We are adding a remote-controlled robot dinosaur to our toy range, for children of five and up. It is a winged, two-legged animal with its own handset, sold through toy shops.

1. It walks on two legs with its feet level, and also glides forwards and backwards without stepping and turns on the spot. Head and tail sway as it walks.
2. It walks at 0.06 m/s or more and glides at 0.12 m/s or more, on hard indoor floors.
3. It is 66 cm long from nose to tail tip. Ready to pack, it fits a carton 200 mm wide and 360 mm high inside.
4. Dinosaur, handset and batteries weigh 1.4 kg at most.
5. It runs on a 3.7 V rechargeable supply, charged from a USB lead, for 20 minutes a charge. The handset takes AA cells.
6. The handset works at 10 m and has a key of its own for each of at least 20 commands.
7. The eyes light, it speaks, and it answers a voice and a touch on the head. Wings, arms and hands are posed by hand and stay put. The mouth can be pushed shut.
8. It stands on an 8 degree slope, facing any way.
9. Children will hold a leg while it walks, push a foot with 20 N and a wing tip with 10 N. Nothing may break.
10. It meets EN 71-1 and IEC 62115. Battery covers open only with a tool and keep their screws, and nothing that sticks out is hard and sharp.
11. We plan 60,000 a year. Cost matters a great deal: this is the lower middle of the toy shelf.
12. We have a toolroom, plastics presses, printing and hand assembly lines. Our suppliers cover sheet metal, castings, turned parts, springs, rubber, textiles, circuit boards, motors and batteries.

## Design

**Walking without falling over**

The hard part is item 1. A real step lifts one foot, so the centre of mass must first move over the other. With the feet 86 mm apart and 45 mm wide, that is at least 20 mm sideways. Head and tail together are about a fifth of the animal's 1.1 kg, so they would have to swing over 100 mm to do it. I keep both feet on the floor and let it shuffle.

A shuffle has its own trap. If both feet grip alike, one leg pushes forward as much as the other pushes back, and the toy goes nowhere. One-way ratchet wheels cure that cheaply, but then it can neither reverse nor turn. So each foot gets a driven wheel at the heel and a free roller at the toes, 83 mm ahead of it. In walking, the standing foot's wheel is held by its stopped motor and the swinging foot's wheel is driven. Both driven alike make it glide; driven against each other, they turn it.

The legs could have a motor each, but then sensors must keep them in step. One motor and a common crankshaft do it mechanically, with two cranks half a turn apart. Each crank pin runs in a slot of the leg frame, 28 mm above the hip on average, with a throw of 5.8 mm. The leg swings about 12 degrees each way. A second bar, 20 mm ahead of the frame, makes a parallelogram and keeps the foot level. With 104 mm from hip to ankle, one turn walks 4 x 104 x 5.8 / 28 = 86 mm.

**Three small motors**

I use the same 130-size motor three times: 0.9 mN m rated, 3.6 stalled, 9,000 rpm unloaded, so 6,750 rpm at rated load. Four spur stages at 90% each keep 66% of the power. A worm would be shorter but would waste about two thirds.

The gait train reduces 128 to 1: 53 rpm and 0.9 x 128 x 0.66 = 76 mN m. The worst demand is a swinging foot whose tyre drags. About 2.7 N rests on each driven wheel, so it drags with some 2.2 N. The standing leg takes the reaction, so that is 0.23 N m at each hip. At the worst crank angle the two need some 98 mN m at the crank, above the motor's rating but well below the clutch's slip, and 60 on average, which is within the rating.

The feet reduce 57 to 1 on a 24 mm tyre: 119 rpm, 149 mm/s and 34 mN m, or 2.8 N at the rim. That is more than the tyre can grip under the toy's own weight. With the wheel held by hand, the stalled motor puts 15 N on a tooth of the last pinion, about 34 MPa, which acetal bears, so the foot trains need no clutch.

The gait train does. Stalled, it would put 34 N on a tooth of the last pinion, module 0.5 and 3 mm wide: 34 / (3 x 0.5 x 0.31) = 73 MPa, more than acetal bears. A sprung dog clutch on the crankshaft slips at an estimated 0.16 N m, which halves that.

At the ends of the stride the crank stands on its dead points and the clutch cannot help. There, 20 N on a foot becomes 20 x 104 / 27.2 = 76 N on the crank pin. The pin tapers from 7.2 mm at its root and sees about 39 MPa at worst, fair for acetal. The crankshaft, a hexagon 3 mm across flats, sees over 500 MPa in bending. Plain drawn steel would stay bent, so it is hardened 42CrMo4, sawn from drawn bar and cross-drilled.

**Head and tail for nothing extra**

Separate motors for head and tail would cost two more trains. Instead, an eccentric on the right crank moves a flat acetal link 4.5 mm fore and aft under the back. Two slots in it, slanted 35 degrees, swing the first neck ring about 12 degrees and the tail root about 10. Swinging the head takes only some 0.015 N m. The other rings and segments hang on trapped upright pins and follow loosely between moulded stops.

Wings, shoulders and wrists turn on pegs, each with an O-ring squeezed from 1.5 to 1.2 mm for friction and a lug that ends the travel. Fixed wings would make the animal 332 mm wide, too much for the carton, so they fold up by 60 degrees. A coil spring holds the jaw open against a rib.

**Shells, gears and soft ends**

At 60,000 a year nearly everything is injection moulded. Blow moulding would give a cheap hollow torso, but no posts or bearing seats inside it. So torso, skull, legs, feet, arms, neck and tail are ABS halves parted on their seams, with walls of 1.6 to 2 mm, ribs and bosses drawn with the core, and sculpted skins that lean 2 degrees at the parting. The grooves between the scales are only 0.35 mm deep.

Gears, cranks, link and rollers are acetal, which runs well on little grease. The gait gearbox and the leg frames are PA6. In the feet the shell halves are the gear housing, which saves two boxes. The price is steel shafts turning in greased ABS.

Claws, horns and tail tip are soft: TPE toes and heel spurs, a TPU crest and nose horn, and plasticised PVC for hands and tail cone. Wings and teeth stay hard ABS. The wings end bluntly, but the teeth have tips only 1 mm across. A child's fingers reach them in the open mouth. EN 71-1 calls a point sharp if it enters a slot of 1.02 x 1.15 mm by 0.5 mm; so far behind their tips the teeth are already 1.7 mm across, so they should pass.

**Power, wires and handset**

Three motors at 0.45 A, the eye lamps and the electronics take about 1.7 A. A 14500 cell of some 750 mAh gives 26 minutes new, and under 20 once it has lost a quarter. An 18500 pack of 1,200 mAh gives about 42. It lies behind a belly door and is unplugged for charging, so no charging circuit sits in the toy. That door opens for every charge, so its M2 screws run in brass inserts. The handset's door opens rarely and has a tapping screw. All three screws have a waist and stay in their doors.

The foot leads pass the flank through 8 mm holes, wide enough for their plugs, and run down between the two bars of the leg. Slack in the torso lets a leg lie beside the body, already plugged in, until the torso is closed. The head's leads run through the neck; the tail has none. The handset has 22 silicone keys with carbon spots over one board, and two AA cells.

**Putting it together**

Feet, legs, arms, gearbox, head with neck, and tail are built aside. Board, battery box, gearbox, neck and link go into the left torso half, and the right half closes over them with seven screws. The legs hang on the hip posts with flanged screws, under thigh panels that snap on and can be prised off for service. The tail snaps on last before the pack. A pull of about 35 N should draw it off again, three times the animal's weight.

**Against the brief**

- Movements: provided for in the layout. Turning on the spot is to be tested: the toe rollers must slide sideways in it, so they are plain acetal.
- Speed: 0.076 m/s walking and 0.149 gliding by calculation; to be tested. The wheel matches the swinging foot's mean speed of 151 mm/s, but in midstride the foot reaches about 250. There the tyre drags or the gait slows.
- Size: met. It is 660 mm long and, with wings up, about 320 high and 157 wide across the thumbs, against 360 and 200 in the carton.
- Mass: about 1.2 kg, an estimate; to be weighed.
- Supply and 20 minutes: met by calculation, with about 42. The USB lead and its charging circuit are not in the model yet and must be specified.
- Radio reach of 10 m: to be tested. Keys: met, with 22.
- Lights, speech, voice and touch: provided for; their sensitivity is to be tested. Posing: the O-rings' hold is to be tested. The mouth: met; the jaw turns 20 degrees to its upper stop, against a spring of some 2 N.
- Slope: by calculation it neither tips nor slides; whether it rolls is to be tested. The centre of mass is an estimated 135 mm up and 15 ahead of the hips, and at full stride the nearest edge of the stance is 37 mm from it, so it does not tip before about 15 degrees. The hard case is 8 degrees nose down, where 1.5 N pulls. With the rollers only 68 mm ahead of them, the driven wheels would carry 1.3 N together and grip with 1.0, and the toy would roll off from about 7 degrees. At 83 mm they carry 10.7 x 23 / 83 = 3.0 N and grip with 2.4, or with 1.9 if the centre of mass lies 5 mm further forward than estimated. Facing uphill or downhill, only the friction of motors and gears keeps the wheels from turning; to be tested.
- Rough hands: a held leg slips the clutch, except near the dead points. Crank pin and shaft bear the 20 N fore and aft; crank hubs, leg frames and hip posts are to be tested. Sideways, 20 N x 104 mm gives a hip post about 44 MPa if it bears alone, roughly the yield of ABS: what the second post takes has to be worked out, or the post thickened. At 10 N on a wing tip the mount sees about 24 MPa and the stop lug about 28; to be tested. The hinge pin, 7 mm thick and 129 mm ahead of the tip, sees about 38, too close to yield: it must become thicker or of a stronger plastic.
- Standards: tool-only covers and captive screws are met. The hard wing edges and the tooth tips are to be tested for sharpness; the rest is for the test house.
- Cost: not costed. The number of moulds is its main risk, so parts and moulds must be priced before any tool is ordered.

Three more weak spots remain. The clutch does not protect the neck: 10 N sideways at the nose puts 140 N on the lever pin and 200 N on the nearer guide rib, about 37 MPa on its edge, and a firmer hand will dent it, so the guide ribs need a broader edge. The soles clear the floor by only 1.5 mm, so a rug's edge stops the toy. And the ABS bearings in the feet need a life test.

design.py (build123d, millimetres) builds the pieces and their assembly, and ends with product, the parts list, where each made piece names the folder of its shop programs. Its other words: bodies: what moves as one, the first standing still; joins: how the copies of a body hold; joints: a tree, each at 0 in the pose drawn; stops: copies that meet at the end of a range; loops: pins that close a linkage; couples: gears, screws, belts and cables; rolls: how it runs on the floor; springs: their two ends; cables: drawn only; order: each copy with the way it comes from, and how far; show: about six seconds of the product at work; along: threaded on before the wire is fixed; beside: lies by the product; bends: pressed aside as the other moves; yearly: how many are made in a year; spec: the ratings, loads, sizes and flows of such a product; drives: what moves each axis. Part 1 of 4:

FILE: design.py
import math
from functools import cache

from build123d import *


# ---------------------------------------------------------------- shapes that all mouldings are built from
# A moulding is drawn with Z along its pull and its parting on z = 0.
DRAFT = 0.8  # bosses, ribs and windows
SKIN_DRAFT = 2  # sculpted skins lean so much at the parting
DEEP = 45  # past the wall of any half shell
SUB, COMMON = Mode.SUBTRACT, Mode.INTERSECT


def sin(a):
    return math.sin(math.radians(a))


def cos(a):
    return math.cos(math.radians(a))


def tan(a):
    return math.tan(math.radians(a))


def polar(at, r, a):
    return (at[0] + r * cos(a), at[1] + r * sin(a))


def turned(points, a, at=(0, 0)):
    """Points turned by a about the origin, which is then put at `at`."""
    return [(at[0] + x * cos(a) - y * sin(a), at[1] + x * sin(a) + y * cos(a)) for x, y in points]


def rect(x0, x1, y0, y1):
    return [(x0, y0), (x1, y0), (x1, y1), (x0, y1)]


def slot(a, b, d, d_end=None):
    """Outline of a bar with round ends, from a to b."""
    way, r0, r1 = math.degrees(math.atan2(b[1] - a[1], b[0] - a[0])), d / 2, (d_end or d) / 2
    side = 90 + math.degrees(math.asin((r1 - r0) / math.dist(a, b)))
    return [("arc", polar(a, r0, way + side), polar(a, r0, way + 180), polar(a, r0, way - side)),
            ("arc", polar(b, r1, way - side), polar(b, r1, way), polar(b, r1, way + side))]


def rounded(corners, r):
    """Outline of a polygon with its corners rounded."""
    out = []
    for k, p in enumerate(corners):
        p, u, v = Vector(p), (Vector(corners[k - 1]) - Vector(p)).normalized(), (Vector(corners[(k + 1) % len(corners)]) - Vector(p)).normalized()
        half = u.get_angle(v) / 2
        out.append(("arc", *((q.X, q.Y) for q in (p + u * (r / tan(half)), p + (u + v).normalized() * (r / sin(half) - r), p + v * (r / tan(half))))))
    return out


def hexagon(flats):
    return [polar((0, 0), flats / 2 / cos(30), 60 * k) for k in range(6)]


def wire(outline, z=0.0, grow=0.0):
    """An outline is a list of corners (x, y), curves [(x, y), ...] and arcs ("arc", from, through, to), joined by straight lines."""
    runs = []
    for item in outline:
        points = [Vector(*p, z) for p in (item[1:] if item[0] == "arc" else item if isinstance(item, list) else [item])]
        if runs and (runs[-1][1][-1] - points[0]).length > 1e-6:
            runs.append(("line", [runs[-1][1][-1], points[0]]))
        runs.append(("corner" if len(points) == 1 else "arc" if item[0] == "arc" else "curve", points))
    if (runs[-1][1][-1] - runs[0][1][0]).length > 1e-6:
        runs.append(("line", [runs[-1][1][-1], runs[0][1][0]]))
    runs = [r for r in runs if r[0] != "corner"]

    def edge(kind, points, like):
        steps = [sum((b - a).length for a, b in zip(like[:k], like[1:k + 1])) for k in range(len(like))]
        return Edge.make_line(*points) if kind == "line" else Edge.make_three_point_arc(*points) if kind == "arc" else Edge.make_spline(points, parameters=steps)

    edges = [edge(kind, points, points) for kind, points in runs]
    if grow:
        ring = [p for _, points in runs for p in points]
        hand = math.copysign(1, sum(a.cross(b).Z for a, b in zip(ring, ring[1:] + ring[:1])))
        normals = [[e.tangent_at(0 if k == 0 else 1 if k == len(points) - 1 else p).cross(Vector(0, 0, hand)) for k, p in enumerate(points)] for e, (_, points) in zip(edges, runs)]
        mitres = [(a[-1] + b[0]) / max(1 + a[-1].dot(b[0]), 0.02) for a, b in zip(normals[-1:] + normals, normals)]
        edges = [edge(kind, [p + n * grow for p, n in zip(points, [mitres[k], *normals[k][1:-1], mitres[(k + 1) % len(runs)]])], points) for k, (kind, points) in enumerate(runs)]
    return Wire(edges)


def prism(outline, z0, z1, draft=DRAFT, grow=0.0):
    """The outline at z0, carried to z1; it widens on the way by the draft, or narrows if that is negative."""
    return Solid.make_loft([wire(outline, z0, grow), wire(outline, z1, grow + abs(z1 - z0) * tan(draft))], ruled=True)


def blade(outline, half, z=0.0):
    """A plate that is drafted both ways from its middle plane."""
    return Solid.make_loft([wire(outline, z + h, -abs(h) * tan(1.5)) for h in (-half, 0, half)], ruled=True)


def post(at, d, z0, z1, draft=DRAFT):
    """A round boss or hole, d across at z0, which widens or narrows toward z1 as a prism does."""
    plane, h = Plane((at[0], at[1], z0), x_dir=(cos(17), sin(17), 0), z_dir=(0, 0, z1 - z0)), abs(z1 - z0)
    return Solid.make_cone(d / 2, d / 2 + h * tan(draft), h, plane) if draft else Solid.make_cylinder(d / 2, h, plane)


def rod(a, b, d):
    return Solid.make_cylinder(d / 2, (Vector(b) - Vector(a)).length, Plane(a, z_dir=Vector(b) - Vector(a)))


def lathe(outline, at=(0, 0)):
    """An outline of (radius, z) turned about an upright axis."""
    return Pos(*at) * Rot(Z=23) * Solid.revolve(Plane.XZ * Face(wire(outline)), 360, Axis.Z)


def crown(r, z, high):
    """The arc of a ball's top, from its rim to the axis."""
    a = math.degrees(math.atan2(high, r))
    return ("arc", (r, z), (r / 2 / cos(a), z + high - r / 2 / cos(a) * tan(a / 2)), (0, z + high))


def below(z):
    return Solid.make_box(1200, 1200, 200, Plane((-600, -600, z - 200)))


def flipped(shape):
    return shape.mirror(Plane.XY)


def less(shape, *tools):
    """The solids that are left of a shape."""
    left = shape.cut(*tools)
    return [s for piece in (left if isinstance(left, list) else [left]) for s in piece.solids()]


def evenly(rows, step):
    """Rows at even steps, on curves that pass through the given ones and never overshoot them."""
    gaps = [max(math.dist(a[:2], b[:2]), math.dist(a[2:4], b[2:4]), abs(a[4] - b[4])) for a, b in zip(rows, rows[1:])]
    rates = [[(v - u) / h for u, v in zip(a, b)] for a, b, h in zip(rows, rows[1:], gaps)]
    slopes = [rates[0], *([2 * p * q / (p + q) if p * q > 0 else 0 for p, q in zip(a, b)] for a, b in zip(rates, rates[1:])), rates[-1]]
    out, count = [], max(round(sum(gaps) / step), 7)
    for i in range(count):
        s, k = i * sum(gaps) / (count - 1), 0
        while k < len(gaps) - 1 and s > gaps[k]:
            s, k = s - gaps[k], k + 1
        t, h = s / gaps[k], gaps[k]
        out.append([(1 + 2 * t) * (1 - t) ** 2 * a + t * (1 - t) ** 2 * h * p + t * t * (3 - 2 * t) * b + t * t * (t - 1) * h * q for a, b, p, q in zip(rows[k], rows[k + 1], slopes[k], slopes[k + 1])])
    return out


class Skin:
    """A sculpted body, lofted through rows (xa, ya, xb, yb, height, na, nb, crest, base).
    Each row is an arch from a to b. Its halves are as full as na and nb say (2 an ellipse, 5 nearly square), its top lies at the share `crest` of the way, and its feet at z = base.
    start and end: the depth of a round cap beyond that row, and how flat its top stays (1 a dome, 0.4 a barrel); without one the end is open."""

    def __init__(self, rows, start=None, end=None, step=7):
        self.rows, self.caps, self.step = [(*r, *(2.3, 2.3, 0.5, 0)[len(r) - 5:]) for r in rows], (start, end), step

    @staticmethod
    def axes(row, toward):
        a, b = Vector(row[:2]), Vector(row[2:4])
        across = (b - a).normalized()
        along = Vector(across.Y, -across.X)
        return a, b, across, along * math.copysign(1, along.dot(Vector(toward[:2]) + Vector(toward[2:4]) - a - b))

    def laid(self, wall):
        rows = []
        for k, row in enumerate(self.rows):
            before, after = self.rows[max(k - 1, 0)], self.rows[min(k + 1, len(self.rows) - 1)]
            a, b, across, _ = self.axes(row, before if k else after)
            ways = [Vector(after[i:i + 2]) - Vector(before[i:i + 2]) for i in (0, 2)]
            a, b = (p + across * (s * wall * w.length / w.cross(across).length) for p, w, s in zip((a, b), ways, (1, -1)))
            rows.append((a.X, a.Y, b.X, b.Y, row[4] - wall * math.hypot(1, (after[4] - before[4]) / ((ways[0] + ways[1]).length / 2)), *row[5:]))
        for cap in self.caps:
            a, b, _, inward = self.axes(rows[0], rows[1])
            if cap:
                middle, first = a + (b - a) * rows[0][7], rows[0]
                for f in (0.97, 0.9, 0.8, 0.65, 0.5, 0.3, 0.12):
                    p, q = (middle + (e - middle) * f - inward * ((cap[0] - wall) * (0.85 * math.sqrt(1 - f * f) + 0.15 * (1 - f))) for e in (a, b))
                    rows.insert(0, (p.X, p.Y, q.X, q.Y, first[4] * f ** cap[1], *first[5:]))
            elif wall:
                a, b = (p - inward * 0.4 * abs(wall) for p in (a, b))
                rows[0] = (a.X, a.Y, b.X, b.Y, *rows[0][4:])
            rows.reverse()
        return evenly(rows, self.step)

    @cache
    def solid(self, wall=0.0, under=0.0):
        """The body above its parting, less a wall all round; it runs a little past the parting. With `under` it is a whole body, that share of its height deep."""
        rows, wires = self.laid(wall), []
        for k, row in enumerate(rows):
            a, b, _, along = self.axes(row, rows[k + 1] if k + 1 < len(rows) else rows[k - 1])
            along *= tan(SKIN_DRAFT * (3 if self.caps[2 * k > len(rows)] else 1)) * (1 - 2 * k / (len(rows) - 1)) * (1 if k + 1 < len(rows) else -1)
            sunk = 0 if under else 0.5 + 0.3 * wall
            a, b = (p + Vector(0, 0, row[8] - sunk) for p in (a, b))
            middle, edges = a + (b - a) * row[7], []
            for h in (row[4] + sunk, -row[4] * under)[:1 + bool(under)]:
                up = Vector(0, 0, h) + (Vector() if under else along * h)
                for foot, n in ((a, row[5]), (b, row[6])):
                    full, inward = (2 ** (-1 / n) - 0.5) / 0.375, middle - foot
                    lean = inward * min(abs(h) * tan(SKIN_DRAFT * (4 if under else 1)) / inward.length, 0.3)
                    edges.append(Edge.make_bezier(foot, foot + (up + lean) * full, middle + up - (inward - lean) * full, middle + up))
            wires.append(Wire(edges + ([] if under else [Edge.make_line(b, a)])))
        return Solid.make_loft(wires)


def clipped(cell, panel):
    """What lies of a polygon inside a convex one."""
    hand = math.copysign(1, sum(a[0] * b[1] - a[1] * b[0] for a, b in zip(panel, panel[1:] + panel[:1])))
    for a, b in zip(panel, panel[1:] + panel[:1]):
        side, out = [hand * ((b[0] - a[0]) * (p[1] - a[1]) - (b[1] - a[1]) * (p[0] - a[0])) for p in cell], []
        for p, q, s, t in zip(cell, cell[1:] + cell[:1], side, side[1:] + side[:1]):
            out += [p] * (s >= 0) + ([(p[0] + (q[0] - p[0]) * s / (s - t), p[1] + (q[1] - p[1]) * s / (s - t))] if s * t < 0 else [])
        cell = out
    return [p for p, q in zip(cell, cell[1:] + cell[:1]) if math.dist(p, q) > 1.2]


GROOVE, GROOVE_DEPTH = 0.7, 0.35  # between the scales, which stand in even rows


def scales(panel, wide, high, z0, z1=DEEP):
    """The grooves round a convex panel and between its six-sided scales, as a tool that reaches from z0 up."""
    xs, ys, cells = [p[0] for p in panel], [p[1] for p in panel], []
    for j in range(round((max(ys) - min(ys)) / high) + 2):
        for i in range(round((max(xs) - min(xs)) / wide) + 2):
            x, y = min(xs) + (i + j % 2 / 2) * wide, min(ys) + (j + 0.3) * high
            cell = clipped([(x + u * wide / 2, y + v * high) for u, v in ((1, -0.37), (1, 0.37), (0, 0.63), (-1, 0.37), (-1, -0.37), (0, -0.63))], panel)
            sides = list(zip(cell, cell[1:] + cell[:1]))
            if len(cell) > 2 and sum(a[0] * b[1] - a[1] * b[0] for a, b in sides) > 1.15 * sum(math.dist(a, b) for a, b in sides):
                cells.append(prism(cell, z0 - 1, z1 + 1, -0.1, -GROOVE / 2))
    return less(prism(panel, z0, z1, 0.1, GROOVE / 2), *cells)


# ---------------------------------------------------------------- axes (x forward, z up; side views are drawn as (x, z))
LEG, STRIDE, SWING = 104, 7, 13  # hip to ankle; how far each leg stands from plumb; the room it has each way
ANKLE_Z, FOOT_Y, LEG_Y = 36, 43, 47  # LEG_Y: the seam of the leg shells
HIP = (0, ANKLE_Z + LEG * cos(STRIDE))
BAR_GAP = 20  # leg frame to parallel bar
NECK_ROOT, NECK_RISE = (90, 185), 21
TAIL_ROOT, TAIL_RISE = (-78, 163), 1
JAW_AT, JAW_OPEN, JAW_TRAVEL = (207, 215), 21, 20
SHOULDER, ARM_Y, WRIST = (80, 149), 55, (35, -29)  # WRIST: from the shoulder
HAND_DROOP, ARM_LIFT = 27, {1: 0, -1: 8}
WING_AT, WING_RISE, WING_FOLD = (45, 42, 190), 20, 60

# ---------------------------------------------------------------- skins
WALL, THIN = 2, 1.6
TORSO_RIM, COLLAR_RIM = (37, 37.5), (33, 35)  # half width and half height of the neck and tail openings


def across(root, rise, s, high):
    """The feet of an arch that stands square to a chain's axis."""
    a, b = turned([(s, -high), (s, high)], rise, root)
    return (*a, *b)


TORSO = Skin([(-78, 128, -78, 198, 33, 2.2, 2.2, 0.5), (-70, 116, -68, 200, 34.5, 2.2, 2.3, 0.53), (-55, 100, -53, 204, 36, 2.3, 2.5, 0.57), (-30, 85, -30, 210, 37, 2.5, 2.6, 0.6),
              (-5, 80, -5, 214, 37, 2.6, 2.6, 0.6), (30, 80, 22, 217, 37, 2.6, 2.6, 0.6), (56, 82, 42, 218, 37, 2.5, 2.5, 0.6), (78, 96, 55, 218, 37, 2.3, 2.4, 0.6),
              (92, 119, 64, 218, 37, 2.2, 2.3, 0.55), (98, 138, 70, 219, 37, 2.2, 2.2, 0.5), (*across(NECK_ROOT, NECK_RISE, 0, TORSO_RIM[1]), TORSO_RIM[0], 2.2, 2.2, 0.5)], step=10)

# The leg hangs from the hip: height z, rear, front, depth of the outer shell, depth of the inner shell.
LEG_ROWS = [(20, -47.5, 42, 19.5, 9), (12, -50.5, 43.5, 20.4, 9), (2, -51, 41, 21, 9), (-14, -48, 38, 21, 9), (-29, -37, 35, 20, 9.5), (-42, -22, 33, 18, 13),
            (-55, -15, 33, 16, 18), (-68, -15, 37, 15.5, 22), (-80, -22, 42, 16.5, 24), (-90, -27, 42, 17, 24.5), (-100, -26, 40, 17, 24.5)]
LEG_OUTER = Skin([(a, z, b, z, h, 2.6, 3, 0.45) for z, a, b, h, _ in LEG_ROWS], start=(27, 0.7), step=4.5)
LEG_INNER = Skin([(a, z, b, z, h, 5 if z > -35 else 3.2, 5 if z > -35 else 3.2, 0.45) for z, a, b, _, h in LEG_ROWS], start=(27, 0.15), step=4.5)
LEG_HEM = [[(-34, -84), (-26, -87), (-20, -93), (-14, -91), (-9, -84), (0, -83), (15, -88), (29, -92), (39, -88), (54, -80)], (54, -110), (-34, -110)]
THIGH_PANEL, PANEL_LEDGE = [[(58, 9), (40, 7), (22, 10), (2, 10), (-10, 1), (-14, -15), (-8, -31), (8, -49), (23, -65), (35, -67), (58, -64)]], 3.5

# The foot, from the floor under the ankle.
SOLE = 1.5
FOOT = Skin([(-41, SOLE, -41, 27, 21, 5, 2.6, 0.33), (-30, SOLE, -30, 34, 22, 5, 2.6, 0.28), (-18, SOLE, -18, 42, 22.5, 5, 2.4, 0.22), (-6, SOLE, -6, 52, 22.5, 5, 2.3, 0.18), (10, SOLE, 10, 55, 22.5, 5, 2.3, 0.17),
             (24, SOLE, 24, 51, 22.5, 5, 2.4, 0.18), (36, SOLE, 36, 41, 22, 5, 2.5, 0.23), (63, SOLE, 63, 31, 20, 5, 2.7, 0.3), (75, SOLE + 1, 72, 25, 18.5, 4.5, 3.2, 0.35)], start=(7, 0.45), step=3.3)

SKULL = Skin([(*across(NECK_ROOT, NECK_RISE, 86, 23.5), 21, 2.2, 2.2, 0.5), (*across(NECK_ROOT, NECK_RISE, 92, 24), 21.4, 2.2, 2.2, 0.5), (191, 195, 174, 243, 25.5, 2.3, 2.4, 0.5), (202, 196, 192, 248, 27, 2.6, 2.8, 0.48),
              (216, 198, 214, 254, 27, 2.8, 3, 0.42), (236, 203, 236, 255, 23.5, 3, 3, 0.42), (260, 211, 260, 251, 17.5, 3.2, 3.2, 0.45), (279, 217, 279, 244, 12.5, 3.2, 3, 0.45)], end=(9, 0.7), step=3.8)
CREST_LINE = [(290, 239.5), (255, 244), (232, 246), (210, 244), (190, 239)]
HORN_LINE = [(190, 239), (178, 242), (160, 243.5), (141, 243.5), (131, 242)]
LIP_LINE = [(295, 224), (270, 221.5), (246, 219.5)]
MOUTH = [LIP_LINE, (241, 222.5), (221.5, 218), (219.4, 208), (205, 192), (205, 185), (295, 185)]
LENS = [[(279, 237), (255, 241), (231, 243), (210, 239), (198, 229)], [(199, 227), (207, 229.5), (217, 228), (243, 227.5)], (279, 231)]
CHEEK_D, CAP_D, CHEEK_Y = 26, 20, 29

CREST_Z = 236  # the crest and its horns are lofted from here, and trimmed to their lines
CREST = Skin([(x, -w, x, w, h) for x, w, h in ((276, 9.5, 10), (268, 12, 13.5), (255, 15.5, 18), (238, 19.5, 22.5), (215, 22, 20), (198, 22, 14.8), (185, 21, 12.6))], start=(7, 0.8), step=3.3)
HORN_ROWS = [(252, 10, 4.5, 12.5), (236, 15, 6, 16), (215, 20, 7, 18.5), (190, 24, 7, 19), (165, 28, 6, 17), (148, 30.5, 4.2, 13.5), (140, 31.5, 3.4, 11.5), (133, 32, 5.2, 14), (122, 32.5, 4.8, 13)]
HORN = Skin([(x, y - w, x, y + w, h, 2.2, 2.2) for x, y, w, h in HORN_ROWS], start=(5, 0.8), step=4)
DOME_Z = 248
DOME = Skin([(x, -w, x, w, h) for x, w, h in ((232, 8.5, 11.5), (222, 11.5, 14), (210, 13, 15), (198, 12.5, 12.5))], start=(7, 0.35), end=(12, 0.9), step=2.6)
JAW = Skin([(x, -w, x, w, h, 2.5, 2.5) for x, w, h in ((3, 13, 6), (10, 17, 11), (18, 19, 15.5), (30, 18.5, 16.5), (50, 15, 13), (71, 10.5, 10))], start=(7, 0.8), end=(10, 0.8), step=3)

# The arm, from the shoulder: x, z, half width, lean of the section, depth of the outer and the inner half.
UPPER_ARM = [(0, 1, 13, 0, 6, 16), (4, -8, 10.5, 8, 7, 13), (8, -19, 7.8, 0, 7.5, 8), (6, -31, 7.3, -12, 7.5, 7), (3, -42, 8.5, -12, 7.8, 7.8)]
FOREARM = [(5, -42, 6.5, 113, 6.3, 6.3), (15, -38, 7.2, 113, 7.4, 7.4), (25, -33.5, 5.4, 113, 6.8, 6.8), (33, -30, 4.6, 113, 8.5, 8.5)]


def limb(rows, side, start, end):
    return Skin([(*polar(r, -r[2], r[3]), *polar(r, r[2], r[3]), r[4 + side], 2.2, 2.2) for r in rows], start, end, step=3.5)


# Rings and segments: where each ends along its chain, its half width and half height there, and how far it swings in the one before.
NECK = [(0, *TORSO_RIM, 0), (37, 31.5, 32.5, 12), (60, 28.7, 29.7, 4), (89, 26, 27, 4), (None, 24, 25, 7)]
TAIL = [(0, *COLLAR_RIM, 0), (72, 22, 23, 10), (108, 19.5, 20, 8), (143, 17, 17.3, 8), (178, 14.5, 14.7, 8), (213, 12.3, 12.3, 8)]
NEST, BEARING_LONG = 3, 6  # how deep a ring lies in the one before; its bearing box, ahead of the pin


def setback(chain, k):
    """How far the pin of link k stands behind the rim that it swings in."""
    _, wide, _, _ = chain[k - 1]
    return round(NEST + 0.85 * wide * sin(chain[k][3]) + 0.8 + BEARING_LONG + (4 if chain is NECK else 0) + (k == 1))


@cache
def link_skin(neck, k):
    """A ring or segment about its own pin, with x level and pointing toward the chain's far end."""
    chain, rise = (NECK, NECK_RISE) if neck else (TAIL, TAIL_RISE)
    (s0, w0, h0, _), (s1, w1, h1, swing) = chain[k - 1:k + 1]
    back, wall = setback(chain, k), WALL if k == 1 else THIN
    dive = 0.85 * w0 * sin(swing)
    shift = (back + dive) * sin(swing)
    w, h, end = w0 - wall - 0.5 - shift, h0 - wall - 0.6 - 0.6 * shift, back + s1 - s0
    fuller = (0.5 if neck else 5.5 if k == 1 else 1.7)
    stations = [(back - NEST - (k == 1), w - 0.3, h - 0.3), (back + dive, w, h), (back + dive + 5, w1 + fuller, h1 + fuller * (1.3 if k == 1 else 1)), ((back + dive + 5 + end) / 2, w1 + fuller / 2, h1 + fuller * 0.55), (end, w1, h1)]
    return Skin([(*across((0, 0), rise, s, high), wide, 2.2, 2.2) for s, wide, high in stations], step=3 if s1 - s0 < 50 else 4)


def pivot(chain, k):
    """Where the upright pin of link k stands, in the side view."""
    s = chain[k - 1][0] - setback(chain, k)
    return polar(NECK_ROOT, s, NECK_RISE) if chain is NECK else polar(TAIL_ROOT, s, 180 - TAIL_RISE)


# The wing lies in a frame on its hinge: x forward, y outward.
WING_CAMBER = [[(x, y, z) for y, z in zip((-10, 65, 140), zs)] for x, zs in ((-140, (-49, 17, -4)), (-55, (12, 55, 12)), (30, (-8, 14, -51)))]
WING_FRAME = [(-0.5, 0), (-0.5, 8.4), [(12, 9), (9, 22), (8, 36), (13, 53)], (19, 51), (25, 50), (21, 56), (16, 60), (16, 66), [(13, 71), (-17, 96), (-65, 118), (-129, 132)], [(-133, 124), (-100, 114), (-60, 100), (-26, 82)],
              [(-23, 72), (-45, 78), (-70, 84), (-95, 89)], [(-91, 81), (-55, 71), (-30, 60), (-16, 49)], [(-12, 36), (-40, 42), (-71, 48)], [(-66, 41), (-35, 33), (-12, 24)],
              [(-9, 16), (-30, 16), (-49, 19)], [(-44, 12), (-32, 7.7), (-21.2, 6.2)], (-21.2, 0)]
WING_WEB = [(-4, 12), (-4, 72), (-22, 91), (-66, 112), [(-109, 121), (-93, 104), (-87, 84)], [(-77, 80), (-65, 62), (-63, 44)], [(-59, 42), (-48, 31), (-43, 15)], (-25, 10)]
WING_STUDS = [(-9, 74, 7), (-5, 49, 5.5), (-2, 23, 4.5), (-3, 12, 3.5)]

# Claws are whole bodies on an arched middle: x, y, half width, height, z of the middle.
TOES_AT, TOES_TILT = (73, 14), 25
MIDDLE_CLAW = [(-1, 0, 5, 6.5, 1), (9, 0, 4.8, 5.5, 5.5), (20, 0, 4.3, 4.3, 6.5), (27, 0, 3.3, 3.3, 5), (31.5, 0, 2.3, 2.3, 3)]
SIDE_CLAW = [(-1, 10.5, 4.8, 6.5, -1), (7, 11.8, 4.8, 5.5, 2.5), (15, 13.8, 4.3, 4.3, 3.5), (21, 15.5, 3.3, 3.3, 2), (25, 16.5, 2.3, 2.3, 0.2)]
FINGER = [(3, 0.7, 2.3, 4, 0), (9, 1.5, 2.6, 5, 0), (15, 3.6, 4.4, 5.2, 0), (22, 6.3, 4.6, 5, 0), (29, 8.8, 3.7, 3.9, 0), (33, 9.8, 2.7, 2.7, 0)]
THUMB = [(4, 0, 2.4, 3, 0), (10, 0, 3.2, 3.6, 0), (17, 0, 3.3, 3.4, 0), (23, 0, 2.2, 2.2, 0)]
SPUR = Skin([(-43.8, 11.5, -43.8, 22, 4), (-53, 13, -53.5, 21.5, 3.8), (-60, 14, -62, 20.5, 3.2), (-64, 13.5, -68.5, 17.5, 2.8), (-65, 11.5, -70.5, 11.5, 2.6), (-65, 10, -70, 9, 2.4)], end=(2.5, 1), step=2.2)


def claw(rows, hand=1, under=0.8):
    return Skin([(x, hand * y - w, x, hand * y + w, h, 2.1, 2.1, 0.5, z) for x, y, w, h, z in rows], end=(2.2, 1), step=2.2).solid(under=under)


# ---------------------------------------------------------------- places
SIDE = Plane.XZ.location  # a side view's Z points to the animal's right


def side_at(at, y=0.0, turn=0.0):
    return Pos(at[0], y, at[1]) * SIDE * Rot(Z=turn)


def leg_at(hand):
    """hand: 1 for the right side, -1 for the left."""
    return side_at(HIP, -hand * LEG_Y, hand * STRIDE)


def foot_at(hand):
    return side_at((hand * LEG * sin(STRIDE), 0), -hand * FOOT_Y)


def link_at(chain, k):
    x, z = pivot(chain, k)
    return Pos(x, 0, z) * Rot(Z=0 if chain is NECK else 180) * SIDE


def wing_at(hand):
    return Pos(WING_AT[0], -hand * WING_AT[1], WING_AT[2]) * Rot(X=-hand * WING_RISE)


def toes_at(hand):
    return Pos(hand * LEG * sin(STRIDE) + TOES_AT[0], -hand * FOOT_Y, TOES_AT[1]) * Rot(Y=TOES_TILT)


def hand_at(hand):
    return Pos(SHOULDER[0], -hand * ARM_Y, SHOULDER[1]) * Rot(Y=-ARM_LIFT[hand]) * Pos(WRIST[0], 0, WRIST[1]) * Rot(Y=HAND_DROOP)


JAW_PLACE = Pos(JAW_AT[0], 0, JAW_AT[1]) * Rot(Y=JAW_OPEN)


@cache
def wing_sheet(z0, z1):
    return Solid.extrude(Face.make_bezier_surface([[(x, y, z + z0) for x, y, z in row] for row in WING_CAMBER]), (0, 0, z1 - z0))


# ---------------------------------------------------------------- screws, pegs and seats
BIG, SMALL = (2.6, 4.9), (2.2, 4.2)  # tapping screws: thread and head; pilots are 0.8 of the thread
MACHINE, INSERT = (2, 4), (3, 4)  # the belly door is opened for each charge: its M2 screws, thread and head, and their brass inserts, across and long
WAIST, KEEPER, WAIST_LONG = 0.6, 0.3, 2  # a captive screw's waist and the hole in its door lie so far under the thread, which is screwed through once
SEAT = 3  # a screw's head bears this far from the parting
PEG, PEG_LONG = 2.4, 3
RIB = 1.5
CORD, SQUEEZED, RUB = 1.5, 1.2, 0.02  # an O-ring, squeezed by a fifth, presses two faces together and keeps a limb as it is set
LUG = 50  # half the angle of the lug that ends a limb's travel


def shell(skin, wall, ribs=(), pads=()):
    """A half shell. Ribs stand in its room, pads on its outside."""
    with BuildPart() as room:
        add(skin.solid(wall))
        if ribs:
            add(list(ribs), mode=SUB)
    with BuildPart() as half:
        add(skin.solid())
        if pads:
            add(list(pads))
        add([*room.part.solids(), below(0)], mode=SUB)
    return half.part


def within(skin, depth, features):
    """Features cut off inside the wall, so that they grow from it."""
    with BuildPart() as kept:
        add(list(features))
        add(skin.solid(depth), mode=COMMON)
    return kept.part


def skin_deep(skin, depth, tools):
    """What tools take from a skin if they sink no deeper than depth."""
    return [s for tool in tools for s in less(tool, skin.solid(depth))]


def proud(skin, high, tool):
    """A pad that follows the skin."""
    return (skin.solid(-high) & tool).solid()


def rib(outline, z0=-2):
    return prism(outline, z0, DEEP)


def notch(outline, depth):
    """A pocket that opens to the parting."""
    return prism(outline, depth, -1)


def frame(x0, x1, y0, y1, turn, at):
    return turned(rect(x0, x1, y0, y1), turn, at)


def head_boss(at, screw, gap=0.0):
    return post(at, screw[1] + 2.8, gap, DEEP)


def head_holes(at, screw, gap=0.0):
    """Counterbore, screw hole, and the recess that locates the other half's boss."""
    return [post(at, screw[1] + 0.5, gap + SEAT, DEEP + 5), post(at, screw[0] + 0.3, -1, gap + SEAT + 1, 0), post(at, 2 * screw[0] + 0.5, gap + 1, -1, 0.6)]


def pilot_boss(at, screw, gap=0.0):
    return post(at, 2 * screw[0] + 0.3, -gap - 1, DEEP, 0.6)


def pilot_spigot(at, screw, gap=0.0):
    return post(at, 2 * screw[0] + 0.3, -gap - 1, 0.3, 0.6)


def pilot_hole(at, screw, deep, gap=0.0):
    return post(at, 0.8 * screw[0], -gap - 1.2, deep, -0.55)


def gusset(at, z, turn=0, reach=4.8):
    """A rib through a boss; its ends are the shoulder for what the boss carries."""
    return rib(frame(-reach, reach, -0.65, 0.65, turn, at), z)


def peg_boss(at):
    return post(at, PEG + 2.4, 0, DEEP, 0.6)


def peg(at):
    return lathe([(0, 0.5), (PEG / 2, 0.5), (PEG / 2, 0.4 - PEG_LONG), (PEG / 2 - 0.4, -PEG_LONG), (0, -PEG_LONG)], at)


def socket(at):
    return post(at, PEG + 0.2, -1, PEG_LONG + 0.6, -0.55)


def sector(r, first, last):
    """A lug that turns from one angle to the other sweeps this outline."""
    return [(0, 0), ("arc", *(polar((0, 0), r, a) for a in (first - LUG, (first + last) / 2, last + LUG)))]


@cache
def mirrored(make):
    return flipped(make())


# ---------------------------------------------------------------- the gear trains of the torso and of each foot
MODULE, PINION, WHEEL, LAST_PINION, OUTPUT = 0.5, 10, 40, 18, 36
SHIFT, BACKLASH, FACE, PINION_FACE = 0.3, 0.12, 3, 5.5
FOOT_PINION, FOOT_WHEEL = 18, 32  # the feet's first stage is faster, so that a wheel keeps up with its swinging leg
STAGES = [MODULE * (LAST_PINION + OUTPUT + k * (PINION + WHEEL)) / 2 for k in range(4)]  # from the output: three shafts, then the motor
STAGE_Z = [7, 11, 15, 15.8]  # the upper face of each wheel, and of the motor's pinion
SHAFT, AXLE, SHAFT_LONG, SHAFT_Z, PLAY, TIGHT = 2, 3, 35, -16, 0.2, 0.09
MOTOR_FRONT, MOTOR_LONG, MOTOR_D, MOTOR_FLATS, MOTOR_TAGS = 8.7, 25, 20, 15, 6.4  # 130 size
HEX, HEX_LONG, HUB = 3, 53, 5.7
HEX_PLAY = 0.1  # the dog slides on the greased hexagon and drives it; its bore has no draft
CROSS_PIN, CROSS_PIN_Z = 1.5, 24.5  # it keeps each crank on against the clutch spring
DOGS, DOG_CIRCLE, DOG_RAMP = 6, 4.9, 60
CRANK_DROP, CRANK_THROW, CRANK_PIN, CRANK_ROOT, JOURNAL, JOURNAL_END = 28, 5.8, 5, 7.2, 7.6, 14
ECCENTRIC, SWAY = 18, 4.5
TRAIN_TILT, GEARBOX_HALF, GEARBOX_D = -50, 21, 26.4
# Both crank pins lie on their legs' middle lines, half a turn apart.
PIN_SPREAD = math.sqrt(CRANK_THROW ** 2 - (CRANK_DROP * sin(STRIDE)) ** 2) / cos(STRIDE)
PINS = {h: polar(HIP, CRANK_DROP + h * PIN_SPREAD, 90 + h * STRIDE) for h in (1, -1)}
CRANK = tuple((a + b) / 2 for a, b in zip(PINS[1], PINS[-1]))
CRANK_TURN = math.degrees(math.atan2(PINS[1][1] - CRANK[1], PINS[1][0] - CRANK[0])) - 90


def teeth(count, shift, thinner=0.0, turn=0.0):
    """Involute teeth of 20 degrees."""
    pitch = MODULE * count / 2
    base, root, tip = pitch * cos(20), pitch - MODULE * (1.25 - shift), pitch + MODULE * (shift + (0.9 if count < 12 else 1))
    involute = lambda r: math.degrees(math.sqrt(max(r * r / base / base - 1, 0)) - math.acos(min(base / r, 1)))
    half = math.degrees((MODULE * (math.pi / 2 + 2 * shift * tan(20)) - thinner) / 2 / pitch) + involute(pitch)
    radii, out = (max(root, base), (max(root, base) + tip) / 2, tip), []
    for k in range(count):
        a = 360 * (k + turn) / count
        rising, falling = ([polar((0, 0), r, a + way * (half - involute(r))) for r in radii[::-way]] for way in (-1, 1))
        out += [polar((0, 0), root, a - half)] * (root < base) + [("arc", *rising), ("arc", *falling)] + [polar((0, 0), root, a + half)] * (root < base)
    return Face(wire(out))


def bore(d, z0, z1):
    """A through hole with a lead-in at each end."""
    return lathe([(0, z0), (d / 2 + 0.2, z0), (d / 2, z0 + 0.3), (d / 2, z1 - 0.3), (d / 2 + 0.2, z1), (0, z1)])


def toothed(count, shift, z0, z1, thinner=0.0, turn=0.0):
    return Solid.extrude(Pos(Z=z0) * teeth(count, shift, thinner, turn), (0, 0, z1 - z0))


def motor_pinion(count, shift):
    with BuildPart() as pinion:
        add(toothed(count, shift, 0, 5, turn=0.5))
        add(bore(SHAFT - TIGHT, 0, 5), mode=SUB)
    return pinion.part


def make_motor_pinion():
    return motor_pinion(PINION, SHIFT)


def make_foot_pinion():
    return motor_pinion(FOOT_PINION, 0)


def cluster(count, shift, wheel=WHEEL, wheel_shift=-SHIFT):
    rim = MODULE * wheel / 2 - 2
    with BuildPart() as gear:
        add(toothed(wheel, wheel_shift, 0, FACE, BACKLASH))
        add(toothed(count, shift, FACE, FACE + PINION_FACE, turn=0.5))
        add(lathe([(rim - 2.2, FACE - 1.2), (rim, FACE - 1.2), (rim + 0.2, FACE), (rim - 2.4, FACE)]), mode=SUB)
        add(bore(SHAFT - TIGHT, 0, FACE + PINION_FACE), mode=SUB)
    return gear.part


def make_foot_gear():
    return cluster(PINION, SHIFT, FOOT_WHEEL, 0)


def make_fast_gear():
    return cluster(PINION, SHIFT)


def make_slow_gear():
    return cluster(LAST_PINION, 0)


def dogs(z, play):
    return [post(polar((0, 0), DOG_CIRCLE, 360 / DOGS * k), 3.8 + play, z, z + 0.8 + play, -DOG_RAMP) for k in range(DOGS)]


def make_clutch_gear():
    with BuildPart() as gear:
        add(toothed(OUTPUT, 0, 0, FACE, BACKLASH))
        add(post((0, 0), HUB, FACE, JOURNAL_END, -0.55))
        add([post((0, 0), HEX / cos(30) + 0.1, -0.1, JOURNAL_END + 0.1, 0.55), *dogs(0, 0.06)], mode=SUB)
    return gear.part


def make_clutch_dog():
    with BuildPart() as dog:
        add(lathe([(0, 0), (7, 0), (6.95, -2), (HUB / 2, -2), (HUB / 2 - 0.05, -6), (0, -6)]))
        add(dogs(0, 0))
        add(prism(hexagon(HEX + HEX_PLAY), 0.1, -6.1, 0), mode=SUB)
    return dog.part


CLUTCH_SPRING = dict(wire=0.9, outer=7.8, active_coils=5, free_length=18.5, fitted_length=12)  # 26 N
CLUTCH_SLIP = 0.16  # N m, greased
JAW_SPRING = dict(wire=0.4, outer=5, active_coils=9, free_length=18, fitted_length=14)


def coil(outer, wire, fitted_length, **_):
    with BuildPart() as spring:
        Cylinder(outer / 2, fitted_length, align=(Align.CENTER, Align.CENTER, Align.MIN))
        Hole(outer / 2 - wire)
    return spring.part


def make_clutch_spring():
    return coil(**CLUTCH_SPRING)


def make_jaw_spring():
    return coil(**JAW_SPRING)


def make_crankshaft():
    with BuildPart() as shaft:
        with BuildSketch():
            RegularPolygon(HEX / 2, 6, major_radius=False)
        extrude(amount=HEX_LONG / 2, both=True)
        add([rod((0, -HEX, s * CROSS_PIN_Z), (0, HEX, s * CROSS_PIN_Z), CROSS_PIN) for s in (1, -1)], mode=SUB)
    return shaft.part


CRANK_Z = GEARBOX_HALF + 1.5  # the eccentric's inner face


def cross_hole(out=6):
    """The pin's hole in a crank, which a side core forms."""
    return rod((0, 4.2, CROSS_PIN_Z - CRANK_Z), (0, -out, CROSS_PIN_Z - CRANK_Z), CROSS_PIN + 0.05)


def crank_blank(hand):
    """Journal, eccentric and pin; the pin leads the eccentric by CRANK_TURN, and thickens toward its root."""
    pin, tip = polar((0, 0), CRANK_THROW, 90 + hand * CRANK_TURN), FOOT_Y + 2.5 - CRANK_Z
    with BuildPart() as part:
        add(post((0, SWAY), ECCENTRIC, 0, 4, -DRAFT))
        add(less(post((0, SWAY), ECCENTRIC - 3.8, 0.9, 4.1), post((0, 0), 6.6, 0.5, 5, -DRAFT), prism(slot(pin, (2 * pin[0], 2 * pin[1]), CRANK_ROOT + 0.6), 0.5, 5, -DRAFT)), mode=SUB)
        add([post((0, SWAY / 2), JOURNAL + SWAY + 1, 0, GEARBOX_HALF + 0.15 - CRANK_Z, -DRAFT), post((0, 0), JOURNAL, 0, JOURNAL_END - CRANK_Z, -0.55),
             lathe([(0, 4), (CRANK_ROOT / 2, 4), (CRANK_PIN / 2 - 0.1, 16), (CRANK_PIN / 2 - 0.2, tip), (0, tip)], pin)])
        add([Solid.make_loft([wire(hexagon(HEX + play), z) for z, play in ((4.1, -0.08), (1.2, -0.08), (-9, 0.12))], ruled=True), post(pin, 2, 16, -2, 2)], mode=SUB)
    return part.part


def crank(hand):
    with BuildPart() as part:
        add(crank_blank(hand))
        add(cross_hole(), mode=SUB)
    return part.part


def make_right_crank():
    return crank(1)


def make_left_crank():
    return crank(-1)


def train_seats(front, at, axle=None):
    """Bearing bosses and the motor's cradle in the half at the motor's front, or at its back: (ribs, holes)."""
    start, end = (15.5, SHAFT_Z + SHAFT_LONG + 0.2) if front else (12.5, 0.2 - SHAFT_Z)
    shafts = [((at[0] + x, at[1]), SHAFT) for x in STAGES[:3]] + ([(axle, AXLE)] if axle else [])
    motor, shoulder = (at[0] + STAGES[3], at[1]), MOTOR_FRONT + 0.05 if front else MOTOR_LONG - MOTOR_FRONT + 0.05

    def flats(d, x0, x1):
        y0, y1 = (math.sqrt(d * d / 4 - x * x) for x in (x0, x1))
        return [("arc", *turned([(x0, -y0), (0, -d / 2), (x1, -y1)], 0, motor)), ("arc", *turned([(x1, y1), (0, d / 2), (x0, y0)], 0, motor))]

    ribs = [post(p, d + 2.6, start, DEEP) for p, d in shafts] + [rib(flats(MOTOR_D + 3.2, -3.5, MOTOR_FLATS / 2 + 1.6))]
    holes = [post(p, d + PLAY, end, start - 0.1, 0.55) for p, d in shafts]
    holes += [notch(flats(MOTOR_D + 0.1, -5, MOTOR_FLATS / 2 + 0.05), shoulder), notch(flats(16, -5, 5.6), 19)]
    return ribs, holes


GEARBOX_SCREWS, GEARBOX_EARS, EAR = [(22, -16.4), (51, 16.6)], [(20, 18.2), (40, -18.2)], 2.5
SENSOR_SCREW, SENSOR_SIDES, SENSOR_END = (16.5, -8.2), (-2.5, 4), 2.8  # the stride switch's foot, from its screw; two ribs set it square to the eccentric


def gearbox_half(front):
    outline = slot((0, 0), (STAGES[3], 0), GEARBOX_D)
    ribs, holes = train_seats(front, (0, 0))
    thrust = [prism(frame(7.6, 16, -0.55, 0.55, a, (0, 0)), 0.2, DEEP, 0.55) for a in (90, 180, 270)]  # the clutch gear stays when the dog backs off
    with BuildPart() as room:
        add(prism(outline, -1, GEARBOX_HALF - THIN, -DRAFT, -THIN))
        add([*ribs, post((0, 0), JOURNAL + 3.4, 16, DEEP)] + ([] if front else [post(SENSOR_SCREW, 4.6, 15, DEEP), *thrust]), mode=SUB)
    with BuildPart() as half:
        add(prism(outline, 0, GEARBOX_HALF, -DRAFT))
        add([prism(slot(p, (p[0] + 0.01, math.copysign(9, p[1])), 9.4 if p in GEARBOX_EARS else 6.2), 0, EAR, -DRAFT) for p in GEARBOX_SCREWS + GEARBOX_EARS])
        if not front:
            add([post(p, 4.8, 1, 8, -DRAFT) for p in GEARBOX_SCREWS])
            add([prism(frame(x + s * 0.05, x + s * 1.25, -4.4, SENSOR_END, 0, SENSOR_SCREW), GEARBOX_HALF - 0.1, GEARBOX_HALF + 1.2, -3) for x, s in zip(SENSOR_SIDES, (-1, 1))])
        add(room.part, mode=SUB)
        add([*holes, post((0, 0), JOURNAL + 0.2, 15, GEARBOX_HALF + 1, 0.55), *(post(p, 5.8, -1, EAR + 0.1, 0) for p in GEARBOX_EARS)], mode=SUB)
        add([post(p, SMALL[0] + 0.3, -1, EAR + 0.1, 0) if front else pilot_hole(p, SMALL, 6.5) for p in GEARBOX_SCREWS], mode=SUB)
        if not front:  # the stride switch's pilot, and a way out for the motor's leads
            add([post(SENSOR_SCREW, 1.7, 14, GEARBOX_HALF + 1, 0.55), *(post((STAGES[3], s * MOTOR_TAGS), 2.6, 18, GEARBOX_HALF + 1, 0.55) for s in (1, -1))], mode=SUB)
    return half.part


def make_right_gearbox_half():
    return gearbox_half(True)


def make_left_gearbox_half():
    with BuildPart() as half:
        add(flipped(gearbox_half(False)))
    return half.part


# ---------------------------------------------------------------- feet
FOOT_WALL, TYRE, TYRE_WIDE, TYRE_SEAT, TYRE_Z, ROLLER = 1.8, 24, 8, 14, -7, 14  # a driven wheel at the heel and a roller at the toes
TRAIN_Z = 15.5
WHEEL_AT = (-26, TYRE / 2)
WHEEL_TILT = math.degrees(math.asin((TRAIN_Z - WHEEL_AT[1]) / STAGES[0]))
FOOT_TRAIN = (polar(WHEEL_AT, STAGES[0], WHEEL_TILT)[0] - STAGES[0], TRAIN_Z)
ROLLER_AT, ROLLER_AXLE = (57, ROLLER / 2), 30  # so far ahead that the driven wheels still grip nose down on a slope
ANKLES, FOOT_SCREW = [(0, ANKLE_Z), (BAR_GAP, ANKLE_Z)], (61, 22)
BAR, EYE = 4, 5.85  # thickness of the leg's bars, and their eyes at the ankle
TOE_EAR, HEEL_WEB = (-11, -7.8, -4.9, -2.3), -43.6  # where the foot's halves trap the toes (in their own frame) and the spur


def splines(z0, z1, play=0.0):
    """Six ribs that carry the torque from wheel to tyre."""
    return [prism(frame(TYRE_SEAT / 2 - 0.8, TYRE_SEAT / 2 + 0.8, -0.9, 0.9, 60 * k, (0, 0)), z0, z1, -0.55, play) for k in range(6)]


def make_drive_wheel():
    r = (AXLE - TIGHT) / 2
    with BuildPart() as wheel:
        add(toothed(OUTPUT, 0, -0.2, -FACE, BACKLASH))
        add(lathe([(0, -0.2), (8.1, -0.2), (7.95, 3), (TYRE_SEAT / 2 + 0.06, 3), (TYRE_SEAT / 2 - 0.06, 10.6), (TYRE_SEAT / 2 - 0.4, 11), (0, 11)]))
        add(splines(3, 10.4))
        add([lathe([(3, 11.1), (3.15, 0), (5.15, 0), (5.3, 11.1)]), lathe([(0, -FACE), (r + 0.2, -FACE), (r, 0.3 - FACE), (r, 3), (r + 0.2, 3.3), (r + 0.32, 11), (0, 11)])], mode=SUB)
    return wheel.part


def make_tyre():
    r, half = 0.975 * TYRE_SEAT / 2, TYRE_WIDE / 2  # it is stretched onto its wheel
    with BuildPart() as tyre:
        add(lathe([(r - 0.06, half), (TYRE / 2 - 1, half), (TYRE / 2 - 0.1, half - 1), (TYRE / 2, 0), (TYRE / 2 - 0.1, 1 - half), (TYRE / 2 - 1, -half), (r + 0.06, -half)]))
        add(splines(-half - 0.1, half + 0.1, 0.05), mode=SUB)
    return tyre.part


def make_toe_roller():
    with BuildPart() as roller:
        add(lathe([(0, 6), (ROLLER / 2 - 0.8, 6), (ROLLER / 2 - 0.1, 5.2), (ROLLER / 2, 0), (ROLLER / 2 - 0.1, -5.2), (ROLLER / 2 - 0.8, -6), (0, -6)]))
        add([*(lathe([(3, 6.1 * s), (3.15, s), (5, s), (5.15, 6.1 * s)]) for s in (1, -1)), bore(AXLE - TIGHT, -6, 6)], mode=SUB)
    return roller.part


def button(at, d, z0, top):
    """A round pad with a softly domed face."""
    return lathe([(0, z0), (d / 2 + 0.3, z0), (d / 2, top - 0.7), crown(d / 2 - 0.6, top - 0.35, 0.35)], at)


@cache
def foot_half(inner):
    ribs, holes = train_seats(inner, FOOT_TRAIN, WHEEL_AT)
    ear = frame(*TOE_EAR, -TOES_TILT, TOES_AT)
    ribs += [rib(rect(FOOT_TRAIN[0] + STAGES[3] - 3.4, FOOT_TRAIN[0] + STAGES[3] + 7, 0, 7.5)), post(ROLLER_AT, AXLE + 2.6, 8, DEEP), rib(rect(HEEL_WEB, HEEL_WEB + RIB, 0, 32)), prism(ear, 11, DEEP, grow=1.2)]
    holes += [post(ROLLER_AT, AXLE + PLAY, ROLLER_AXLE / 2 + 0.2, 7.9, 0.55), prism(ear, 15.2, 10.9, grow=0.1)]
    holes += [notch(rect(-10.5, 30, 42, 70), BAR / 2 + 0.7), notch(rect(-55, HEEL_WEB - 0.1, 11.2, 22.3), 4.2), notch(rect(-46, -40, 14.9, 19.1), 2.1),
              notch(rect(WHEEL_AT[0] - 10, WHEEL_AT[0] + 10, -1, 5.5), 4 if inner else 11.8), notch(rect(ROLLER_AT[0] - 7, ROLLER_AT[0] + 7, -1, 5.5), 6.8)]
    gap = BAR / 2 + 0.2
    screws = [(p, gap) for p in ANKLES] + [(FOOT_SCREW, 0)]
    ribs += [(head_boss if inner else pilot_boss)(p, BIG, g) for p, g in screws] + [gusset(p, gap, 90) for p in ANKLES if not inner]
    pads = [button((67, 9), 10, 15, 20.8)]
    if not inner:
        pads += [button((20, 11.5), 15, 16, 25), button((2, 35), 11, 15, 20.3), prism(rounded(rect(-15, 20, 4.5, 16), 2), 20, 23.2, -8)]
    with BuildPart() as half:
        add(shell(FOOT, FOOT_WALL, ribs, pads))
        if inner:
            holes += [h for p, g in screws[::2] for h in head_holes(p, BIG, g)] + [post(ANKLES[1], 2 * BIG[0] + 0.5, gap + 1, -1, 0.6), post(ANKLES[1], 4, 0, 13, -DRAFT)]
        else:
            add([pilot_spigot(p, BIG, g) for p, g in screws])
            holes += [pilot_hole(p, BIG, 11, g) for p, g in screws]
            rings = [s for d in (17, 26) for s in less(post((2, 35), d + 0.8, 9, 30, 0.1), post((2, 35), d - 0.8, 8, 31, -0.1))]
            holes += skin_deep(FOOT, GROOVE_DEPTH, rings)
        add(holes, mode=SUB)
        add(skin_deep(FOOT, GROOVE_DEPTH, [prism([(44, 4), (44.8, 4), (47.8, 16), (59.6, 36), (58.8, 36), (47, 16)], 4, 30, 0.1)]), mode=SUB)  # the toe cap's seam
    return half.part


def make_right_foot_outer():
    return foot_half(False)


def make_left_foot_outer():
    return mirrored(make_right_foot_outer)


def make_left_foot_inner():
    return foot_half(True)


def make_right_foot_inner():
    return mirrored(make_left_foot_inner)


PALM = Skin([(-4, -13.5, -4, 13.5, 9.5, 2.6, 2.6, 0.5, -3.6), (-1, -14.6, -1, 14.6, 10.5, 2.6, 2.6, 0.5, -1.2), (3, -15.5, 3, 15.5, 9, 2.4, 2.4, 0.5, 1)], start=(2, 0.5), end=(6, 0.9), step=2)


def toe_pocket():
    return prism(rounded(rect(-2.5, 2.5, -9.5, 9.5), 2), 4, -12, 3)


def make_toes():
    rear, front, low, high = TOE_EAR
    with BuildPart() as toes:
        add(PALM.solid(under=0.55))
        for rows, hand in ((MIDDLE_CLAW, 1), (SIDE_CLAW, 1), (SIDE_CLAW, -1)):
            add(claw(rows, hand))
        add(blade([(x, s * y) for s in (1, -1) for x, y in [(rear, 15), (front, 15), (front, 8), (-3, 8)][::s]], (high - low) / 2, (high + low) / 2))
        add(toe_pocket(), mode=SUB)
    return toes.part


def make_heel_spur():
    with BuildPart() as spur:
        add(SPUR.solid(under=1))
        add(blade([(-46, 15), (-41.9, 15), (-41.9, 13), (-39.6, 13), (-39.6, 21), (-41.9, 21), (-41.9, 19), (-46, 19)], 2))
    return spur.part


# ---------------------------------------------------------------- legs; z = 0 is the seam of the shells, +z the outside
BAR_Z = FOOT_Y - LEG_Y - BAR / 2  # the bars' inner face
HIP_POST, BAR_POST, HUB_LONG = 8, 6, 11
LEG_SCREWS = [(-25, -12), (0, -71), (22, 22)]
PANEL_TABS, TAB, TAB_ROOT, TAB_BARB, TAB_LEDGE = [((0, -17), 0), ((0, -33), 180)], (3.8, 1.9), 5, 0.7, 1.5  # the thigh panel snaps into the leg frame, and is prised off for the hip screws
PANEL_LAND = 41.3  # a small flat for the gate
LEG_LEAD, LEAD_HOLE = (10, 11), 8  # where the foot's leads pass into the torso; the hole takes their JST PH plug, 5.8 x 4.5

@cache
def make_right_leg_frame():
    top = (0, CRANK_DROP + CRANK_THROW)
    with BuildPart() as part:
        add(prism(slot(top, (0, -LEG), 10.4), 0, BAR, -DRAFT))
        add([prism(slot((0, -6), LEG_SCREWS[0], 9), 0, BAR - 0.01, -DRAFT), prism(slot((-3.5, -4), (-18, -9.8), 2.4), 0, HUB_LONG - 1, -DRAFT), post((0, 0), 13, 0, HUB_LONG, -DRAFT)]
            + [post(p, 12, 0, -BAR_Z, -DRAFT) for p in LEG_SCREWS[:2]])
        add([post((0, 0), HIP_POST + 0.3, -0.1, HUB_LONG + 0.1, -0.55), post((0, -LEG), EYE, -0.1, BAR + 0.1, 0.55), prism(slot((0, CRANK_DROP - CRANK_THROW - 0.3), (0, top[1] + 0.3), CRANK_PIN - 0.1), BAR + 0.1, -0.1, 0.55)], mode=SUB)
        add([post(p, 7.9, 0.1 - BAR_Z, -0.1) for p in LEG_SCREWS[:2]], mode=SUB)
        for at, turn in PANEL_TABS:
            add([prism(frame(-2.1, 2.1, -2.9, -TAB_BARB, turn, at), 1, BAR + 0.1, 0.55), prism(frame(-2.3, 2.3, -3.1, 0.5, turn, at), BAR - TAB_LEDGE, -0.1, 0.55)], mode=SUB)
    return part.part


def make_left_leg_frame():
    return mirrored(make_right_leg_frame)


def make_parallel_bar():
    with BuildPart() as bar:
        add(blade(slot((0, 0), (0, -LEG), 7), BAR / 2))
        add([lathe([(0, -BAR / 2), (4.95, -BAR / 2), (5, 0), (4.95, BAR / 2), (0, BAR / 2)], (0, y)) for y in (0, -LEG)])
        add([post((0, 0), BAR_POST + 0.2, -3, 3, 0.55), post((0, -LEG), EYE, -3, 3, 0.55)], mode=SUB)
    return bar.part


def stroke(points, wide=0.8):
    """The outline of a moulded line."""
    ways = [(Vector(b) - Vector(a)).normalized() for a, b in zip(points[:1] + points, points[1:] + points[-1:])]
    return [[(p[0] - s * w.Y * wide / 2, p[1] + s * w.X * wide / 2) for p, w in zip(points, ways)][::s] for s in (1, -1)]


THIGH_LINES = [[(-22, -2), (-29, -4), (-32, -12), (-31, -24)], [(-20, -8), (-25, -10), (-27, -16), (-26.5, -25)], [(-18, -14), (-21, -16), (-22, -20), (-22, -26)],
               [(-3, 33), (-6, 19), (-15, 7), (-17.5, -12), (-16, -30), (-21, -33), (-33, -24), (-41, -4), (-37, 14), (-24, 27)]]


@cache
def make_right_leg_outer():
    ribs = [pilot_boss(p, BIG) for p in LEG_SCREWS] + [gusset(p, 0, 17, 5.8) for p in LEG_SCREWS[:2]]
    with BuildPart() as half:
        add(shell(LEG_OUTER, WALL, ribs, [proud(LEG_OUTER, 0.8, post((-16.5, -84), 11, 1, 30, -DRAFT))]))
        add([pilot_spigot(p, BIG) for p in LEG_SCREWS])
        add([prism(LEG_HEM, -1, DEEP), prism(THIGH_PANEL, PANEL_LEDGE, DEEP, 0.55), *(pilot_hole(p, BIG, 11) for p in LEG_SCREWS)], mode=SUB)
        marks = [prism(stroke(line), 6, 30, 0.1) for line in THIGH_LINES] + [prism(frame(-4, 4, -4, 4, 35, (31, 21)), 4, 30), prism([(5, 29), (17, 27), (20, 33), (8, 38)], 4, 30)]
        add(skin_deep(LEG_OUTER, GROOVE_DEPTH, marks), mode=SUB)
    return half.part


def make_left_leg_outer():
    return mirrored(make_right_leg_outer)


@cache
def make_left_leg_inner():
    ribs = [head_boss(p, BIG) for p in LEG_SCREWS] + [gusset(p, -BAR_Z, 90, 5.8) for p in LEG_SCREWS[:2]]
    windows = [slot((0, CRANK_DROP - CRANK_THROW), (0, CRANK_DROP + CRANK_THROW), CRANK_PIN + 1.6), slot(polar((0, 0), BAR_GAP, -SWING), polar((0, 0), BAR_GAP, SWING), BAR_POST + 5.2),
               slot((LEG_LEAD[0] - 1.5, LEG_LEAD[1] + 2), (LEG_LEAD[0] + 1, LEG_LEAD[1] + 0.5), 7)]
    with BuildPart() as half:
        add(shell(LEG_INNER, WALL, ribs))
        add([prism(LEG_HEM, -1, DEEP), post((0, 0), 13.6, 5, 12), *(prism(w, 5, 12) for w in windows), *(h for p in LEG_SCREWS for h in head_holes(p, BIG))], mode=SUB)
    return half.part


def make_right_leg_inner():
    return mirrored(make_left_leg_inner)


@cache
def tab_notches(out=4):
    """Where the frame's ledges catch the tabs, on a slope of 50 degrees; a side core forms both."""
    ledge = BAR_Z + BAR - TAB_LEDGE
    side = [(2, ledge + 2), (-TAB_BARB - 0.03, ledge + 2), (-TAB_BARB - 0.03, ledge), (0.3, ledge - (TAB_BARB + 0.33) / tan(50)), (2, ledge - (TAB_BARB + 0.33) / tan(50))]
    return [Plane.YZ * prism([(at[1] + y * cos(turn), z) for y, z in side], 3, -out, 0.55) for at, turn in PANEL_TABS]


@cache
def panel_blank():
    wide, thick = TAB
    with BuildPart() as panel:
        add(shell(LEG_OUTER, WALL))
        add(prism(THIGH_PANEL, PANEL_LEDGE, DEEP, -0.55, -0.15), mode=COMMON)
        add(prism(rect(PANEL_LAND, 60, -5, 15), 0, DEEP, 0.55), mode=SUB)
        add(within(LEG_OUTER, 1, [prism(frame(-wide / 2, wide / 2, -thick, 0, turn, at), TAB_ROOT, DEEP, 0.55) for at, turn in PANEL_TABS]
                   + [prism(rect(-0.6, 0.6, PANEL_TABS[1][0][1] + 1, PANEL_TABS[0][0][1] - 1), TAB_ROOT, DEEP, 0.55)]))  # a web keeps the tabs' roots apart
        add([Solid.make_loft([wire(frame(-wide / 2, wide / 2, -thick, -lead, turn, at), z, (z - TAB_ROOT) * tan(0.55)) for z, lead in ((TAB_ROOT, 0), (BAR_Z + 1.4, 0), (BAR_Z - 0.4, 0.8))], ruled=True) for at, turn in PANEL_TABS])
        add(skin_deep(LEG_OUTER, GROOVE_DEPTH, scales([(-18, 13), (-18, -28), (20, -71), (26, -71), (33, 13)], 8, 7, 7)), mode=SUB)
    return panel.part


@cache
def make_right_thigh_panel():
    with BuildPart() as panel:
        add(panel_blank())
        add(tab_notches(), mode=SUB)
    return panel.part


def make_left_thigh_panel():
    return mirrored(make_right_thigh_panel)


# ---------------------------------------------------------------- neck rings and tail segments
PIN, BLADE, NECK_RIM = 5, 1.8, 7  # half the thickness of the web that carries a pin, and half the width of its rim in the neck
LINK_Z, LINK_THICK, LINK_HALF, LINK_GUIDES = 188.4, 3, 8, (-22, 32)  # the link that sways neck and tail
NECK_LEVER, TAIL_LEVER, SLOT_SLANT = 15.5, 18.5, 35
NECK_PIN, TAIL_PIN, LINK_HEAD = 6, 4.2, 10.5  # the levers' pins, and the link's half width round the neck's, which bears a hand that turns the head
PLUG_WEBS, PLUG_HALF, BARB = (0, 12, 28), 5.7, 0.7


def gap_of(chain, k):
    """Half the height between the shelves that carry link k."""
    return 8 if chain is NECK or k < 3 else 6


def bearing_cuts(at, gap, swing, half=BLADE):
    """The pin's half holes, and the slot in which its web swings."""
    return [rod((at[0], at[1] - gap - 4, 0), (at[0], at[1] + gap + 4, 0), PIN + 0.25),
            prism(rect(at[0] + BEARING_LONG - RIB - 0.2, at[0] + BEARING_LONG + 1, at[1] - gap - 3, at[1] + gap + 3), -1, (half + BEARING_LONG * sin(swing)) / cos(swing), 0)]


def stop_lug(neck, k, at, rise):
    """The rib on the side wall that the skirt of link k, hinged at `at`, meets at the end of its swing."""
    chain, half = NECK if neck else TAIL, 1.2
    swing, wide = chain[k][3], (SKULL if neck and k == 4 else link_skin(neck, k)).rows[0][4]
    along, up = polar((0, 0), setback(chain, k) - NEST + wide * tan(SKIN_DRAFT), rise)
    x = along * cos(swing) - wide * sin(swing)
    outline = [(BEARING_LONG - 1, up - half), (x + half * tan(rise), up - half), (x - half * tan(rise), up + half), (BEARING_LONG - 1, up + half)]
    return prism(turned(outline, 0, at), wide - 3, DEEP, grow=-0.1)
